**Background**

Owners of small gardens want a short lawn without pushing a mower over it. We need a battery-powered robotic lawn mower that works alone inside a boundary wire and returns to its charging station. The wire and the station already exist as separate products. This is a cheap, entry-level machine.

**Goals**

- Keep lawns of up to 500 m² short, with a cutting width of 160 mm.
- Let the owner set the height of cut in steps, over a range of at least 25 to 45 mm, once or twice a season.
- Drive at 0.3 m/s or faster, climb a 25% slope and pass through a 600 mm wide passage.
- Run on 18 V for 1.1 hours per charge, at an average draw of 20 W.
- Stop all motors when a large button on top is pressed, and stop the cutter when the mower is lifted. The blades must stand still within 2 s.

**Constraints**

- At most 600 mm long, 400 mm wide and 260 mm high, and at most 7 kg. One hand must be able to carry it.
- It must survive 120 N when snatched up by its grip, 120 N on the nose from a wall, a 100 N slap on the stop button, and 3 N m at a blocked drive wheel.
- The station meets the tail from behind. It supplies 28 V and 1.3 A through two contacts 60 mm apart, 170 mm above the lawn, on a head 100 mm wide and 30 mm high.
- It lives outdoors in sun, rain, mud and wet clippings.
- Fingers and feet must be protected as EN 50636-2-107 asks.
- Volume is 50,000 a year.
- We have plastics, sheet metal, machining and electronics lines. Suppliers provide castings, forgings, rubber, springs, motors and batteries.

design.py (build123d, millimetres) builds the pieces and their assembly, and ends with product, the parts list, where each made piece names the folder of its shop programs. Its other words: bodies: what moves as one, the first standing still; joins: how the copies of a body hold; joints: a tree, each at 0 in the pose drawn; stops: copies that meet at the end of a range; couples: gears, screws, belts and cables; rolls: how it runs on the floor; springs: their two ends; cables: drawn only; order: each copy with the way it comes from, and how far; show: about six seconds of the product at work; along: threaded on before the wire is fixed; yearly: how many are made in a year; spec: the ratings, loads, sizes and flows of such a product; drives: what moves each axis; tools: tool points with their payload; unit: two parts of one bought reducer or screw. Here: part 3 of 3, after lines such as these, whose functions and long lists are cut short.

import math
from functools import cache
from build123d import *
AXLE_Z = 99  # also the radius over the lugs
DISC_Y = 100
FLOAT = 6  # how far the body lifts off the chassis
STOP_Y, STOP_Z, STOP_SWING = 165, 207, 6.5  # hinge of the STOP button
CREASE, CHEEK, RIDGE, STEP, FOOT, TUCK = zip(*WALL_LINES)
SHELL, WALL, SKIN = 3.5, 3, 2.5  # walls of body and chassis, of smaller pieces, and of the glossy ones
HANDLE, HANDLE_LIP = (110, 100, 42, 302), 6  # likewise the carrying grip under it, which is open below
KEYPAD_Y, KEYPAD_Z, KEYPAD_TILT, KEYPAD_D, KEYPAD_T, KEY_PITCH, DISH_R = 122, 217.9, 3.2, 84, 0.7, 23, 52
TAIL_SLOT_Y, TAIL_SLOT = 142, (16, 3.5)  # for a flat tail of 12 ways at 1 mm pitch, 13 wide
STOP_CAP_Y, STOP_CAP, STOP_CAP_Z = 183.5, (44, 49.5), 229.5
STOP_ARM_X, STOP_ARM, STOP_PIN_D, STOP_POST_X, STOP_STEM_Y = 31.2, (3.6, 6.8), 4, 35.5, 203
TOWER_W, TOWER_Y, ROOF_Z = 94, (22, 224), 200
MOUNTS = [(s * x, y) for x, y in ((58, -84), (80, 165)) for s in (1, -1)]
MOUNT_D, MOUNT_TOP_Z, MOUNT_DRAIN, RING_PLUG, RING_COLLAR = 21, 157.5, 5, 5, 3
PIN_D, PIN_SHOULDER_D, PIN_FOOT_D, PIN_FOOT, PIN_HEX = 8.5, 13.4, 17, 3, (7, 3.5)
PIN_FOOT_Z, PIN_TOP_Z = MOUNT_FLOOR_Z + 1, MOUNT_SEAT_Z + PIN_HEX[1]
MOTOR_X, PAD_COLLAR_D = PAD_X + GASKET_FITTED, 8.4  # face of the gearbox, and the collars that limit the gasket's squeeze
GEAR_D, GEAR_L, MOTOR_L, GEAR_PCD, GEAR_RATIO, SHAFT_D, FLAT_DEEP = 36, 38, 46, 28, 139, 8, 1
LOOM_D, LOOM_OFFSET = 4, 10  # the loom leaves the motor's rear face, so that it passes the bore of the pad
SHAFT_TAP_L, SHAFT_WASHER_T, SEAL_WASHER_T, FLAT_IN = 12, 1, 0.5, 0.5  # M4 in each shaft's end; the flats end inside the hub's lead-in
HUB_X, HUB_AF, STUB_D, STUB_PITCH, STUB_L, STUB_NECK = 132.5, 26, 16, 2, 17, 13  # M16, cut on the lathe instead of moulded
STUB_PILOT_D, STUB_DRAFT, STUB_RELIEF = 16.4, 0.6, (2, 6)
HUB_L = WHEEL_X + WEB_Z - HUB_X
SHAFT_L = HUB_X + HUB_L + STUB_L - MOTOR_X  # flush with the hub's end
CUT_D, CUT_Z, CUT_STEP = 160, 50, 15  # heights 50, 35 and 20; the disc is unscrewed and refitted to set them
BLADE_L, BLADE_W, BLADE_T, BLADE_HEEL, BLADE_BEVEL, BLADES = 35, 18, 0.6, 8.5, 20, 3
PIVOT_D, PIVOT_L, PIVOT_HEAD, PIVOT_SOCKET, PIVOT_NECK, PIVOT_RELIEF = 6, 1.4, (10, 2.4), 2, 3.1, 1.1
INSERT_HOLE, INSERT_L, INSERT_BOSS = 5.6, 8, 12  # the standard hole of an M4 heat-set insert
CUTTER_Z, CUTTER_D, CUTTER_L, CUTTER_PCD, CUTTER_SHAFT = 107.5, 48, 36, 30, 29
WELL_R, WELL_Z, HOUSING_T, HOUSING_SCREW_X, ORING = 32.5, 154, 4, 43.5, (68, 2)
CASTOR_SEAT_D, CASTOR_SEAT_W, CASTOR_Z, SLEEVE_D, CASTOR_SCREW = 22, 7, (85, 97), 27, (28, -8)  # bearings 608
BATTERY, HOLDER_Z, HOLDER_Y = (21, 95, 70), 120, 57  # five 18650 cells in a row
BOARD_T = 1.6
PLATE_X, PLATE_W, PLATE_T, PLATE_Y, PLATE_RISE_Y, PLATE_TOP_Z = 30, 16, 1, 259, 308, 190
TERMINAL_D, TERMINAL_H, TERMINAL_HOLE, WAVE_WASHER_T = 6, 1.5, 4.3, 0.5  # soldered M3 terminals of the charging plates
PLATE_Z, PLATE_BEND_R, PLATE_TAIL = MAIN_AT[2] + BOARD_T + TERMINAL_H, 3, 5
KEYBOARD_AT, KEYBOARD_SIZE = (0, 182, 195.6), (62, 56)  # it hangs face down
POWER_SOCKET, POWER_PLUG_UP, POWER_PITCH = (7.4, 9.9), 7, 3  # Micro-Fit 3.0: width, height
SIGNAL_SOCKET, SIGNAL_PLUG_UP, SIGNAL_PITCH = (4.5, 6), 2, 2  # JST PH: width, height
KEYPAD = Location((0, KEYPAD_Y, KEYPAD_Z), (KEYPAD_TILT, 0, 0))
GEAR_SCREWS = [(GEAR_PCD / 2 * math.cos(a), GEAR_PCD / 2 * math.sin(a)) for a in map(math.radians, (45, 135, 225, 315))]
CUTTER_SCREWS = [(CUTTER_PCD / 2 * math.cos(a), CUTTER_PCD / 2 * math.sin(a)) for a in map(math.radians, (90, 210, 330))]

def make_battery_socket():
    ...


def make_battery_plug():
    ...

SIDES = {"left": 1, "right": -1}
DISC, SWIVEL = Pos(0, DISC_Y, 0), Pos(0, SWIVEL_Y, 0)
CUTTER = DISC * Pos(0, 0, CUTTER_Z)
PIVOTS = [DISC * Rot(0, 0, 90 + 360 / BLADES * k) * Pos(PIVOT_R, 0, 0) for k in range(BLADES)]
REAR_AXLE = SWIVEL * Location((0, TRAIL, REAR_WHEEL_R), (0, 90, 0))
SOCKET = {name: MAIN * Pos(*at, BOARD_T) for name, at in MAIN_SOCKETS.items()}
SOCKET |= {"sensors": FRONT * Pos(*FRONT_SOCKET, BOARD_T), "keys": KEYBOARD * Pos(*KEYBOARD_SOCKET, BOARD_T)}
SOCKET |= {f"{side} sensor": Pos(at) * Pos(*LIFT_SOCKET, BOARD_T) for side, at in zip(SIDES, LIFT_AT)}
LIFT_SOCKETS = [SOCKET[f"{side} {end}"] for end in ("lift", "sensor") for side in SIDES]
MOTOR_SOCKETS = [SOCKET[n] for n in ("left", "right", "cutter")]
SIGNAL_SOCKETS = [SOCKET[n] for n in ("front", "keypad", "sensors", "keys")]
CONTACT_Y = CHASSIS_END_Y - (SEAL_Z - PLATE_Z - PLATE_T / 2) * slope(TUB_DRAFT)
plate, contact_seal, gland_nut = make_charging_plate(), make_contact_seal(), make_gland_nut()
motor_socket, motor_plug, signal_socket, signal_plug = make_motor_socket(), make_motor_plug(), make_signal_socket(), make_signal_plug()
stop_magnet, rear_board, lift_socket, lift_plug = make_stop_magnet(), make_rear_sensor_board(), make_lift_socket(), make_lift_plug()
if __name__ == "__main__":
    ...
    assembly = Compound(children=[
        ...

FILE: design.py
        *[Location((s * PLATE_X, CONTACT_Y, PLATE_Z + PLATE_T / 2), (90, 0, 0)) * contact_seal for s in (1, -1)],  # Contact seal
        *[at * motor_socket for at in MOTOR_SOCKETS],  # Motor socket
        *[at * motor_plug for at in MOTOR_SOCKETS],  # Motor plug
        SOCKET["battery"] * make_battery_socket(),  # Battery socket-1
        SOCKET["battery"] * make_battery_plug(),  # Battery plug-1
        *[at * signal_socket for at in SIGNAL_SOCKETS],  # Signal socket
        *[at * signal_plug for at in SIGNAL_SOCKETS],  # Signal plug
        *[at * lift_socket for at in LIFT_SOCKETS],  # Lift socket
        *[at * lift_plug for at in LIFT_SOCKETS],  # Lift plug
    ])


# ================================================================ product
def copies(name, *numbers):
    return [f"{name}-{n}" for n in numbers or (1,)]


def made(folder, material, finish, **more):
    return {"folder": folder, "material": material, "finish": finish, **more}


def bought(name, material, finish, grams, **more):
    return {"bought": name, "material": material, "finish": finish, "grams": grams, **more}


def thread(male, d, pitch, x, y, z0, z1):
    return {"male": male, "d": d, "pitch": pitch, "from": [x, y, z0], "to": [x, y, z1]}


def put(what, way=None, travel=60, **more):
    return {"put": what, **({"from": list(way), "travel": travel} if way else {}), **more}


def point(place, x=0.0, y=0.0, z=0.0):
    return [round(v, 2) for v in (place * Pos(x, y, z)).position]


ABOVE, BELOW, BEHIND = (0, 0, 1), (0, 0, -1), (0, 1, 0)
GREY, CHASSIS_BLACK, ORANGE = "#45474a plastic", "#26272a plastic", "#ff7414 plastic"
GEARMOTOR = f"planetary gearbox {GEAR_D} mm {GEAR_RATIO}:1 with brushless motor 18 V 12 W, 5000 rpm, Hall sensors, stainless shaft with two flats"
CUTTING_MOTOR = "brushless motor 48 mm 18 V 30 W, 2500 rpm, Hall sensors, two sealed ball bearings, stainless shaft"
GLAND = "nylon cable gland M12 x 1.5 with long thread, for 4 to 6 mm cable"


def drive_steps(k, s):
    """A gearmotor is built up on its end cover, and the cover is screwed to the chassis."""
    out, back, a, b = (s, 0, 0), (-s, 0, 0), 2 * k - 1, 2 * k
    four = range(4 * k - 3, 4 * k + 1)
    return [
        {"group": f"drive {k}", "steps": [
            put(copies("Motor end cover", k)),
            put(copies("Drive bearing outer", a) + copies("Drive bearing inner", a), back, 20),
            put(copies("Drive bearing outer", b) + copies("Drive bearing inner", b), out, 20),
            put(copies("Shaft seal", k), out, 20),
            put([f"{n}-{k}" for n in ("Gearbox housing", "Gearbox output", "Wheel motor stator", "Wheel motor rotor")], back),
            put(copies("Sealing washer", *four), out, 30),
            put(copies("Motor screw", *four), out, 30),
            put(copies("Wheel hub", k), out, 40),
            put(copies("Shaft washer", k), out, 15),
            put(copies("Shaft screw", k), out, 20),
            put(copies("Motor gasket", k), back, 95)]},
        put([f"@drive {k}"], out, 110),
        put(copies("End cover screw", *four), out)]


def wheel_steps(k, s):
    out = (s, 0, 0)
    return [put(copies("Drive wheel", k), out), put(copies("Wheel washer", k), out, 30), put(copies("Wheel nut", k), out, 30),
            {"group": f"cap {k}", "steps": [put(copies("Wheel cap", k)), put(copies("Cap trim", k), out, 20)]}, put([f"@cap {k}"], out, 30)]


def lead(d, finish, *route):
    return {"d": d, "finish": finish, "through": [["chassis", list(p), list(way)] for p, way in route]}


def plug_top(name, signal=False, x=0.0):
    return point(SOCKET[name], x, z=SIGNAL_SOCKET[1] + SIGNAL_PLUG_UP if signal else POWER_SOCKET[1] + POWER_PLUG_UP)


def into_plug(name, x=0.0):
    """A lead runs down into its power plug, to the terminal that sits on the header's pin."""
    return (plug_top(name, x=x), BELOW), (point(SOCKET[name], x, z=2), BELOW)


MOTOR_END_X = MOTOR_X - GEAR_L - MOTOR_L

product = {
    "name": "Robotic lawn mower",
    "yearly": 50000,
    "pieces": {
        "Lower chassis": made("lower_chassis", "PP-GF30", CHASSIS_BLACK),
        "Upper chassis": made("upper_chassis", "PP-GF30", CHASSIS_BLACK),
        "Body nose": made("body_nose", "PP", GREY),
        "Body tail": made("body_tail", "PP", GREY),
        "Body deck": made("body_deck", "PP", GREY),
        "Top cover": made("top_cover", "ASA", ORANGE),
        "Centre panel": made("centre_panel", "ASA", "#141416 plastic"),
        "Stop button": made("stop_button", "ASA", ORANGE),
        "Stop spring": made("stop_spring", "stainless steel 304", "stainless steel"),
        "Panel gasket": made("panel_gasket", "rubber EPDM", "black rubber"),
        "Suspension pin": made("suspension_pin", "PA6-GF30", "black plastic"),
        "Suspension ring": made("suspension_ring", "rubber EPDM", "black rubber"),
        "Ring retainer": made("ring_retainer", "PA6-GF30", "black plastic"),
        "Suspension spring": made("suspension_spring", "stainless steel 304", "stainless steel"),
        "Motor gasket": made("motor_gasket", "rubber EPDM", "black rubber"),
        "Motor end cover": made("motor_end_cover", "PA6-GF30", "black plastic"),
        "Wheel hub": made("wheel_hub", "PA6-GF30", "black plastic", threads=[thread(True, STUB_D, STUB_PITCH, 0, 0, HUB_L + STUB_L, HUB_L + STUB_RELIEF[1])]),
        "Drive wheel": made("drive_wheel", "PP", "#38393c plastic"),
        "Wheel cap": made("wheel_cap", "ASA", "#3d3f42 plastic"),
        "Cap trim": made("cap_trim", "ASA", "#c4c6c8 plastic"),
        "Motor housing": made("motor_housing", "PP-GF30", CHASSIS_BLACK),
        "Shaft adaptor": made("shaft_adaptor", "PA6-GF30", "black plastic"),
        "Blade disc": made("blade_disc", "PA6-GF30", "black plastic"),
        "Blade": made("blade", "stainless steel 420", "stainless steel"),
        "Blade screw": made("blade_screw", "bolt steel 23MnB4", "zinc steel", threads=[thread(True, 4, 0.7, 0, 0, -INSERT_L, -PIVOT_RELIEF)]),
        "Foot guard": made("foot_guard", "PP", CHASSIS_BLACK),
        "Castor holder": made("castor_holder", "PA6-GF30", "black plastic"),
        "Castor stem": made("castor_stem", "cold-heading steel C10C", "zinc steel"),
        "Castor fork": made("castor_fork", "PA6-GF30", "black plastic"),
        "Rear wheel": made("rear_wheel", "PP", "#38393c plastic"),
        "Rear axle": made("rear_axle", "stainless steel 304", "stainless steel"),
        "Battery holder": made("battery_holder", "PP", "#55575a plastic"),
        "Main board": made("main_board", "FR4", "green"),
        "Front sensor board": made("front_sensor_board", "FR4", "green"),
        "Rear sensor board": made("rear_sensor_board", "FR4", "green"),
        "Keypad board": made("keypad_board", "FR4", "green"),
        "Charging plate": made("charging_plate", "phosphor bronze", "nickel"),
        "Contact seal": made("contact_seal", "rubber EPDM", "black rubber"),
        "Wheel motor stator": bought(GEARMOTOR, "steel", "zinc steel", 190),
        "Wheel motor rotor": bought(GEARMOTOR, "steel", "steel", 40),
        "Gearbox housing": bought(GEARMOTOR, "steel", "blackened steel", 140, threads=[thread(False, 3, 0.5, x, y, 0, -7) for x, y in GEAR_SCREWS]),
        "Gearbox output": bought(GEARMOTOR, "stainless steel", "stainless steel", 90, threads=[thread(False, 4, 0.7, 0, 0, SHAFT_L, SHAFT_L - SHAFT_TAP_L)]),
        "Cutting motor stator": bought(CUTTING_MOTOR, "steel", "zinc steel", 270, threads=[thread(False, 3, 0.5, x, y, 0, 6.5) for x, y in CUTTER_SCREWS]),
        "Cutting motor rotor": bought(CUTTING_MOTOR, "stainless steel", "stainless steel", 78, threads=[thread(False, 4, 0.7, 0, 0, -CUTTER_SHAFT, SHAFT_TAP_L - CUTTER_SHAFT)]),
        "Battery": bought("lithium-ion pack 18 V 2.1 Ah, five 18650 cells, with protection board and thermistor", "plastic", "#1e6fd0 plastic", 260),
        "Battery pad": bought("self-adhesive EPDM foam pad 80 x 16 x 3", "foam", "black rubber", 0.6),
        "Keypad": bought("adhesive membrane keypad, five lit keys, polyester, with flat tail", "PET", "#2b2c2f plastic", 6),
        "Sealing strip": bought("EPDM foam sealing cord 5 mm", "foam", "grey rubber", 10),
        "Vent filter": bought("screw-in membrane vent M12 x 1.5 with sealing ring, IP67", "pa6", "light grey", 2, threads=[thread(True, 12, 1.5, 0, 0, 0, 10)]),
        "Shaft seal": bought("rotary shaft seal 8 x 16 x 5, type A, nbr, stainless spring", "rubber", "black rubber", 1.6),
        "Hex key": bought("hex key ISO 2936, 3 mm", "steel", "zinc steel", 5),
        "Cable gland": bought(GLAND, "pa6", "light grey", 4, threads=[thread(True, 12, 1.5, 0, 0, 0, -10)]),
        "Gland nut": bought("locknut M12 x 1.5 for a cable gland, nylon", "pa6", "light grey", 1, threads=[thread(False, 12, 1.5, 0, 0, 0, 4.5)]),
        "Motor socket": bought("Micro-Fit 3.0 header, 8 ways, 5 A", "PA6", "white plastic", 1.2),
        "Motor plug": bought("Micro-Fit 3.0 plug, 8 ways, keyed", "PA6", "white plastic", 1.5),
        "Battery socket": bought("Micro-Fit 3.0 header, 4 ways, 5 A", "PA6", "black plastic", 0.7),
        "Battery plug": bought("Micro-Fit 3.0 plug, 4 ways, keyed", "PA6", "black plastic", 0.9),
        "Signal socket": bought("JST PH header, 8 ways", "PA6", "white plastic", 0.4),
        "Signal plug": bought("JST PH plug, 8 ways, keyed", "PA6", "red plastic", 0.4),
        "Lift socket": bought("JST PH header, 4 ways", "PA6", "white plastic", 0.2),
        "Lift plug": bought("JST PH plug, 4 ways, keyed", "PA6", "red plastic", 0.2),
        "Charging terminal": bought("solder-in threaded terminal M3 x 1.5 high, tinned steel", "steel", "zinc steel", 0.3, threads=[thread(False, 3, 0.5, 0, 0, TERMINAL_H, -1.4)]),
        "Insert": bought("brass heat-set insert M4 x 8, knurled 6.3, for a 5.6 hole", "brass", "brass", 1, threads=[thread(False, 4, 0.7, 0, 0, 0, -INSERT_L)]),
        **{f"Drive bearing {ring}": bought("ball bearing 688-2RS, 8 x 16 x 5", "steel", "steel", grams) for ring, grams in (("inner", 1.2), ("outer", 2.6))},
        **{f"Castor bearing {ring}": bought("ball bearing 608-2RS, 8 x 22 x 7", "steel", "steel", grams) for ring, grams in (("inner", 3.5), ("outer", 8.5))},
        "Housing O-ring": {"bought": f"ORING {ORING[0]}x{ORING[1]}"},
        "Magnet": {"bought": "MAGNET 6x5"},
        "Stop magnet": {"bought": "MAGNET 5x2"},
        "Wave washer": {"bought": "DIN137 M3"},
        "Terminal screw": {"bought": "ISO4762 M3x6"},
        "Stem clip": {"bought": "DIN6799 7"},
        "Axle clip": {"bought": "DIN6799 5"},
        "Wheel washer": {"bought": "ISO7089 M16"},
        "Wheel nut": {"bought": "ISO4035 M16"},
        "Motor screw": {"bought": "ISO4762 M3x8"},
        **{f"{n} screw": {"bought": "ISO4762 M4x10"} for n in ("Disc", "Shaft")},  # these and the motor screws come with a locking patch

        "Shaft washer": bought("large washer ISO 7093 M4, 4.3 x 12 x 1, A2", "stainless steel", "stainless steel", 0.8),
        "Bearing spacer": bought("steel spacer 8.1 x 11 x 5", "steel", "zinc steel", 1.7),
        "Sealing washer": {"bought": "NYLON M3"},
        **{f"{n} screw": {"bought": "TAPPING 4.8x16"} for n in ("Chassis", "End cover", "Housing", "Guard", "Castor", "Holder")},
        **{f"{n} screw": {"bought": "TAPPING 3.5x13"} for n in ("Body", "Panel", "Retainer")},
        "Board screw": {"bought": "TAPPING 2.9x9.5"},
    },
    "bodies": {
        "chassis": copies("Lower chassis"),
        "body": [*(f"{n}-1" for n in ("Body nose", "Body tail", "Body deck", "Top cover", "Hex key")), *copies("Suspension pin", 1, 2, 3, 4),
                 *copies("Body screw", 1, 2, 3, 4), *copies("Magnet", 1, 2, 3, 4)],
        "stop button": ["Stop button-1", *copies("Stop magnet", 1, 2)],
        **{f"{side} wheel": [*(f"{n}-{k}" for n in ("Gearbox output", "Wheel hub", "Drive wheel", "Wheel washer", "Wheel nut", "Wheel cap", "Cap trim")),
                             f"Shaft washer-{k}", f"Shaft screw-{k}", *copies("Drive bearing inner", 2 * k - 1, 2 * k)] for k, side in enumerate(SIDES, 1)},
        **{f"{side} rotor": copies("Wheel motor rotor", k) for k, side in enumerate(SIDES, 1)},
        "disc": ["Cutting motor rotor-1", "Shaft adaptor-1", "Shaft washer-3", "Shaft screw-3", "Blade disc-1", *copies("Insert", 1, 2, 3, 4, 5),
                 *copies("Disc screw", 1, 2), *copies("Blade screw", 1, 2, 3)],
        **{f"blade {k}": copies("Blade", k) for k in (1, 2, 3)},
        "fork": ["Castor fork-1", "Castor stem-1", "Stem clip-1", "Rear axle-1", "Axle clip-1", "Bearing spacer-1", *copies("Castor bearing inner", 1, 2)],
        "rear wheel": copies("Rear wheel"),
    },
    "joins": [
        ["Body nose-1", "Body tail-1", "weld"], ["Body deck-1", "Body nose-1", "weld"], ["Body deck-1", "Body tail-1", "weld"],
        ["Top cover-1", "Body deck-1", "snap"], ["Hex key-1", "Body deck-1", "rests"],
        ["Keypad-1", "Centre panel-1", "glue"], ["Battery pad-1", "Battery-1", "glue"],
        *[[f"Magnet-{k}", f"Suspension pin-{k}", "glue"] for k in (1, 2, 3, 4)], *[[c, "Stop button-1", "glue"] for c in copies("Stop magnet", 1, 2)],
        *[[f"Blade screw-{k}", f"Insert-{k}", "glue"] for k in (1, 2, 3)],  # medium-strength thread lock
        *[[c, "Upper chassis-1", "press"] for c in copies("Suspension ring", 1, 2, 3, 4)],
        *[[c, "Lower chassis-1", "press"] for c in copies("Contact seal", 1, 2)],
        *[[f"{a}-{k}", f"{b}-{k}", how] for k in (1, 2) for a, b, how in (
            ("Shaft seal", "Motor end cover", "press"), ("Wheel hub", "Gearbox output", "press"), ("Wheel cap", "Drive wheel", "snap"), ("Cap trim", "Wheel cap", "weld"))],
        # Outer rings are only a light fit in their moulded seats; shoulders, spigot, seal, collar and clip hold them along the axis
        *[[f"Drive bearing outer-{n}", f"Motor end cover-{(n + 1) // 2}", "press"] for n in (1, 2, 3, 4)],
        *[[f"Castor bearing outer-{n}", "Castor holder-1", "press"] for n in (1, 2)],
        *[[f"Drive bearing inner-{n}", f"Gearbox output-{(n + 1) // 2}", "glue"] for n in (1, 2, 3, 4)],  # retaining compound
        ["Shaft seal-3", "Motor housing-1", "press"], ["Shaft adaptor-1", "Cutting motor rotor-1", "press"],
        *[[f"Insert-{n}", "Blade disc-1" if n <= BLADES else "Shaft adaptor-1", "press"] for n in range(1, 6)],  # knurled and melted in
        ["Castor stem-1", "Castor fork-1", "press"], ["Stem clip-1", "Castor stem-1", "snap"], ["Axle clip-1", "Rear axle-1", "snap"],
        *[[c, "Main board-1", "solder"] for c in copies("Motor socket", 1, 2, 3) + copies("Battery socket") + copies("Signal socket", 1, 2)],
        *[[f"{name}-{k}", "Main board-1", "solder"] for name in ("Lift socket", "Charging terminal") for k in (1, 2)],
        ["Signal socket-3", "Front sensor board-1", "solder"], ["Signal socket-4", "Keypad board-1", "solder"],
        *[[f"Lift socket-{k + 2}", f"Rear sensor board-{k}", "solder"] for k in (1, 2)],
        # The power plugs latch and the signal plugs have a detent
        *[[f"{kind} plug-{n}", f"{kind} socket-{n}", "press"] for kind, count in (("Motor", 3), ("Battery", 1), ("Signal", 4), ("Lift", 4)) for n in range(1, count + 1)],
    ],
    "joints": [
        *[{"name": f"{side} {what}", "type": "hinge", "on": "chassis", "moves": f"{side} {what}", "at": [s * x, 0, AXLE_Z], "axis": [1, 0, 0]}
          for side, s in SIDES.items() for what, x in (("wheel", MOTOR_X + 8), ("rotor", MOTOR_END_X + 20))],
        {"name": "disc", "type": "hinge", "on": "chassis", "moves": "disc", "at": point(CUTTER), "axis": [0, 0, 1]},
        *[{"name": f"blade {k}", "type": "hinge", "on": "disc", "moves": f"blade {k}", "at": point(at, z=CUT_Z + BLADE_T / 2), "axis": [0, 0, 1]} for k, at in enumerate(PIVOTS, 1)],
        {"name": "swivel", "type": "hinge", "on": "chassis", "moves": "fork", "at": point(SWIVEL, z=CASTOR_Z[1]), "axis": [0, 0, 1]},
        {"name": "rear wheel", "type": "hinge", "on": "fork", "moves": "rear wheel", "at": point(REAR_AXLE), "axis": [1, 0, 0]},
        {"name": "float", "type": "slide", "on": "chassis", "moves": "body", "at": [*MOUNTS[0], MOUNT_TOP_Z], "axis": [0, 0, 1], "range": [0, FLOAT]},
        {"name": "stop", "type": "hinge", "on": "chassis", "moves": "stop button", "at": [0, STOP_Y, STOP_Z], "axis": [-1, 0, 0], "range": [0, STOP_SWING]},
    ],
    "stops": [
        {"joint": "float", "at": 0, "between": ["Body deck-1", "Suspension ring-1"]},
        {"joint": "float", "at": FLOAT, "between": ["Suspension pin-1", "Suspension ring-1"]},
        {"joint": "stop", "at": 0, "between": ["Stop button-1", "Upper chassis-1"]},
        {"joint": "stop", "at": STOP_SWING, "between": ["Stop button-1", "Upper chassis-1"]},
    ],
    "springs": [
        *[{"copy": f"Suspension spring-{k}", "from": ["body", [x, y, PIN_FOOT_Z + PIN_FOOT]], "to": ["chassis", [x, y, MOUNT_TOP_Z - RING_PLUG]]} for k, (x, y) in enumerate(MOUNTS, 1)],
        {"copy": "Stop spring-1", "from": ["chassis", [0, STOP_STEM_Y, ROOF_Z]], "to": ["stop button", [0, STOP_STEM_Y, STOP_CAP_Z - SKIN]]},
    ],
    "couples": [{"follows": f"{side} rotor", "drive": f"{side} wheel", "ratio": GEAR_RATIO, "between": [f"Wheel motor rotor-{k}", f"Gearbox output-{k}"], "unit": True}
                for k, side in enumerate(SIDES, 1)],
    # Wheels: 18 mN m x 139 x 0.65 gives 1.6 N m, and 5000 rpm / 139 gives 36 rpm or 0.37 m/s. Disc: 2500 rpm, direct.
    "drives": [
        *[{"joint": f"{side} wheel", "by": [f"Wheel motor stator-{k}", f"Wheel motor rotor-{k}"], "rated": 1.6, "peak": 3, "speed": 216, "brake": False} for k, side in enumerate(SIDES, 1)],
        {"joint": "disc", "by": ["Cutting motor stator-1", "Cutting motor rotor-1"], "rated": 0.08, "peak": 0.15, "speed": 15000, "brake": False},
    ],
    "tools": [{"on": "Blade disc-1", "at": point(DISC, z=CUT_Z), "payload_kg": 0}],
    "rolls": {"along": [0, -1, 0], "wheels": [["left wheel", "Drive wheel-1"], ["right wheel", "Drive wheel-2"], ["rear wheel", "Rear wheel-1"]]},
    # Rails: BATT 18 V, 5 A fuse, from the pack. VM 18 V, 5 A peak at most, behind a MOSFET that either STOP switch opens in hardware.
    #   VCUT, 2.4 A peak, behind a second MOSFET that any of the four lift switches opens: the disc stops, and the wheels can back away.
    #   +5V 0.3 A from a step-down converter that the pack or the station feeds, for the Hall sensors; +3V3 0.15 A from a regulator.
    #   The ON/OFF key or the station starts the converter and the controller holds it on; switched off, the mower takes 0.1 mA, with its clock.
    #   CHARGE 28 V 1.3 A from the two plates, to a charger that needs no controller: 0.12 A into a flat pack, then 1.2 A, then 20.7 V.
    # Left and right wheel motor (1.3 A peak) and cutting motor (2.4 A peak): a 2.5 A three-phase driver each on the main board,
    #   by an 8-core loom of three phases and five Hall leads. The drivers brake by shorting the windings in pulses,
    #   which keeps their rail up after its MOSFET has opened: 0.15 N m stops the disc (0.00018 kg m2) within half a second.
    #   The cutting motor's terminals are threaded through the gland before they are latched into their plug.
    # Two loop coils and two lift switches: front sensor board, by the ribbon. Two more lift switches: rear sensor boards, by a 4-core cable each.
    #   Rear loop coil and tilt sensor: main board. Lift and STOP switches close at 35.5 mT at most and open at 15 mT at least; closed means run.
    #   Lift: 52 mT at rest, 10 lifted. STOP: 52 mT up, 7 pressed; it opens at about half its stroke.
    # Five keys and their lamps: flat tail to the keypad board. STOP: two Hall switches there. Both by the one cable between the halves.
    "cables": [
        *[lead(LOOM_D, "yellow plastic", ((s * MOTOR_END_X, 0, AXLE_Z + LOOM_OFFSET), (-s, 0, 0)), ((s * 14.5, 13, 107), (0, 1, -0.3)), ((s * 25, 40, 101), (s * 0.8, 1, 0)),
               ((s * 46, 72, 112), (s * 0.2, 1, 0.4)), ((s * 47, 150, 149), (0, 1, 0.25)), *into_plug(side)) for side, s in SIDES.items()],
        *[lead(2.5, "grey plastic", (plug_top(f"{side} sensor", True), ABOVE), ((s * 71, 103, 147), (-s, 0.8, 0)), ((s * 56, 140, 140), (-s * 0.3, 1, -0.15)),
               (plug_top(f"{side} lift", True), BELOW)) for side, s in SIDES.items()],
        lead(5, "blue plastic", (point(CUTTER, z=CUTTER_L), ABOVE), ((0, DISC_Y, WELL_Z + WALL + 21), ABOVE), ((0, DISC_Y + 17, 193.5), BEHIND), ((0, 152, 172), (0, 0.6, -1)), *into_plug("cutter")),
        *[lead(d, f"{colour} plastic", ((BATTERY[0] / 2, 30 - x, 112), (1, 0, 0)), ((33 + x, 52, 128), (0.2, 1, 0.5)), ((40 + x, 105, 146), BEHIND),
               ((29 + x, 138, 150), (-0.4, 1, 0)), *into_plug("battery", x)) for d, colour, x in ((2, "red", -2), (1.2, "white", 0), (2, "black", 2))],  # plus, thermistor, minus
        *[lead(1.1, "grey plastic", (plug_top("sensors", True, 2 * k), ABOVE), ((1.4 * k - 18, -69, 146), (-0.3, 1, 0)), ((1.2 * k - 29, -35, 144), (-0.1, 1, 0)),
               ((1.2 * k - 42, 105, 143), BEHIND), ((1.6 * k - 29, 142, 139), (0.3, 1, -0.3)), (plug_top("front", True, 2 * k), BELOW)) for k in (n - 3.5 for n in range(8))],  # ribbon
        # A loop in the tower lets the halves lie side by side.
        lead(3.5, "grey plastic", (plug_top("keys", True), BELOW), ((15, 184, 171), (1, -0.3, 0)), ((32, 160, 172), (0, -1, 0)), ((32, 75, 176), (0, -1, 0)), ((0, 45, 176), (-1, 0, 0)),
             ((-32, 75, 176), BEHIND), ((-30, 180, 165), (0, 1, -0.25)), ((-12, 226, 146), (0.5, 1, -0.3)), (plug_top("keypad", True), BELOW)),
        lead(0.3, "white plastic", (point(KEYPAD, y=TAIL_SLOT_Y - KEYPAD_Y), BELOW), ((0, TAIL_SLOT_Y, ROOF_Z - WALL - 1), BELOW), ((0, KEYBOARD_AT[1] - KEYBOARD_SIZE[1] / 2, KEYBOARD_AT[2] - BOARD_T - 1), BEHIND)),
    ],
    "order": [
        put(copies("Lower chassis")),
        put(copies("Vent filter"), BELOW, 20),
        put(copies("Gland nut", 2), ABOVE),
        put(copies("Cable gland"), ABOVE, 30),
        put(copies("Gland nut"), BELOW, 100),
        {"group": "cutting module", "steps": [
            put(copies("Motor housing")),
            put(copies("Shaft seal", 3), BELOW, 45),
            put(["Cutting motor stator-1", "Cutting motor rotor-1"], ABOVE, 40),
            put(copies("Sealing washer", 9, 10, 11), BELOW, 50),
            put(copies("Motor screw", 9, 10, 11), BELOW, 50),
            {"group": "adaptor", "steps": [put(copies("Shaft adaptor")), put(copies("Insert", 4, 5), BELOW, 15)]},
            put(["@adaptor"], BELOW, 45),
            put(copies("Shaft washer", 3), BELOW, 25),
            put(copies("Shaft screw", 3), BELOW, 35),
            put(copies("Housing O-ring"), ABOVE, 85)]},
        put(["@cutting module"], BELOW, 90),
        put(copies("Housing screw", 1, 2), BELOW, 30),
        *drive_steps(1, 1), *drive_steps(2, -1),
        {"group": "front board", "steps": [put(copies("Front sensor board")), put(copies("Signal socket", 3), ABOVE, 15)]},
        put(["@front board"], ABOVE),
        *[step for k in (1, 2) for step in (
            {"group": f"rear board {k}", "steps": [put(copies("Rear sensor board", k)), put(copies("Lift socket", k + 2), ABOVE, 15)]}, put([f"@rear board {k}"], ABOVE))],
        {"group": "main board", "steps": [
            put(copies("Main board")),
            put(copies("Motor socket", 1, 2, 3) + copies("Battery socket") + copies("Signal socket", 1, 2) + copies("Lift socket", 1, 2) + copies("Charging terminal", 1, 2), ABOVE, 15)]},
        put(["@main board"], ABOVE),
        put(copies("Contact seal", 1, 2), BEHIND, 50),
        put(copies("Charging plate", 1, 2), BEHIND),
        put(copies("Wave washer", 1, 2), ABOVE, 20),
        put(copies("Terminal screw", 1, 2), ABOVE, 30),
        put(copies("Board screw", *range(1, 11)), ABOVE, 40),
        put(copies("Battery"), ABOVE, 90),
        put(copies("Battery pad"), ABOVE, 15),
        put(copies("Battery holder"), ABOVE, 45),
        put(copies("Holder screw"), ABOVE),
        put(copies("Motor plug", 1, 2, 3) + copies("Battery plug") + copies("Signal plug", 1, 2, 3) + copies("Lift plug", 1, 2, 3, 4), ABOVE, 30),
        put(copies("Sealing strip"), ABOVE, 50),
        {"group": "lid", "steps": [
            put(copies("Upper chassis")),
            put(copies("Panel gasket"), ABOVE, 20),
            put(copies("Stop spring"), ABOVE, 20),
            {"group": "button", "steps": [put(copies("Stop button")), put(copies("Stop magnet", 1, 2), BELOW, 15)]},
            put(["@button"], ABOVE, 35),
            put(copies("Centre panel"), ABOVE, 75),
            put(copies("Panel screw", 1, 2, 3, 4), BELOW, 100),
            put(copies("Keypad"), ABOVE, 20),
            {"group": "keypad board", "steps": [put(copies("Keypad board")), put(copies("Signal socket", 4), BELOW, 15)]},
            put(["@keypad board"], BELOW, 90),
            put(copies("Board screw", 11, 12, 13, 14), BELOW, 90),
            put(copies("Signal plug", 4), BELOW, 85),
            *[step for k in (1, 2, 3, 4) for step in (
                {"group": f"lift pin {k}", "steps": [put(copies("Suspension pin", k)), put(copies("Magnet", k), BELOW, 10)]}, put([f"@lift pin {k}"], ABOVE, 40))],
            put(copies("Suspension spring", 1, 2, 3, 4), ABOVE, 40),
            put(copies("Suspension ring", 1, 2, 3, 4), ABOVE, 30),
            put(copies("Ring retainer", 1, 2, 3, 4), ABOVE, 20),
            put(copies("Retainer screw", *range(1, 9)), ABOVE, 20)]},
        put(["@lid"], ABOVE),
        put(copies("Chassis screw", *range(1, 11)), ABOVE, 40),
        {"group": "castor", "steps": [
            put(copies("Castor holder")),
            put(["Castor bearing outer-1", "Castor bearing inner-1"], BELOW, 15),
            put(copies("Bearing spacer"), ABOVE, 20),
            put(["Castor bearing outer-2", "Castor bearing inner-2"], ABOVE, 15),
            {"group": "fork", "steps": [
                put(copies("Castor fork")), put(copies("Castor stem"), ABOVE, 20), put(copies("Rear wheel"), BELOW), put(copies("Rear axle"), (1, 0, 0), 55),
                put(copies("Axle clip"), ABOVE, 15)]},
            put(["@fork"], BELOW, 30),
            put(copies("Stem clip"), (-1, 0, 0), 25)]},
        put(["@castor"], BELOW, 50),
        put(copies("Castor screw", 1, 2), BELOW, 30),
        put(copies("Foot guard"), BELOW, 60),
        put(copies("Guard screw", 1, 2, 3), BELOW, 75),
        {"group": "blade disc", "steps": [
            put(copies("Blade disc")), put(copies("Insert", 1, 2, 3), BELOW, 15), put(copies("Blade", 1, 2, 3), BELOW, 10), put(copies("Blade screw", 1, 2, 3), BELOW, 15)]},
        put(["@blade disc"], BELOW),
        put(copies("Disc screw", 1, 2), BELOW, 40),
        {"group": "body", "steps": [put(copies("Body nose")), put(copies("Body tail"), BEHIND, 20), put(copies("Body deck"), ABOVE, 90)]},
        put(["@body"], path=[[0, 0, 20], [0, 9, 0], [0, 0, 190]]),  # held a little back, the grip passes the charging plates
        put(copies("Body screw", 1, 2, 3, 4), ABOVE, 90),
        *wheel_steps(1, 1), *wheel_steps(2, -1),
        put(copies("Hex key"), ABOVE, 35),
        put(copies("Top cover"), ABOVE, 90),
    ],
    "show": [
        {"move": {"disc": 720}, "seconds": 0.8},
        {"move": {"roll": 400, "disc": 3240}, "seconds": 2.4, "steady": True},
        {"move": {"swivel": 180, "disc": 3960}, "seconds": 0.7, "steady": True},
        {"move": {"roll": 150, "disc": 5400}, "seconds": 1.4, "steady": True},
        {"move": {"stop": STOP_SWING, "disc": 5760}, "seconds": 0.5},
        {"move": {"stop": 0}, "seconds": 0.3},
    ],
    "spec": {"grams": 6100, "size": [350, 520, 225], "volts": 18, "watts": 20, "run_hours": 1.1, "loads": [
        *[{"joint": f"{side} wheel", "newton_metres": 3} for side in SIDES],  # a blocked wheel
        {"on": "Stop button-1", "newtons": 100, "way": list(BELOW), "at": [0, STOP_STEM_Y, STOP_CAP_Z]},  # a slap
        {"on": "Body tail-1", "newtons": 120, "way": list(ABOVE), "at": [0, HANDLE[3] + 12, HANDLE[2] + HANDLE[1] / 2]},  # snatched up by its grip
        {"on": "Body nose-1", "newtons": 120, "way": list(BEHIND), "at": [0, RIDGE[0][1] + 2, RIDGE[0][2]]}]},  # a wall, met at full speed
}
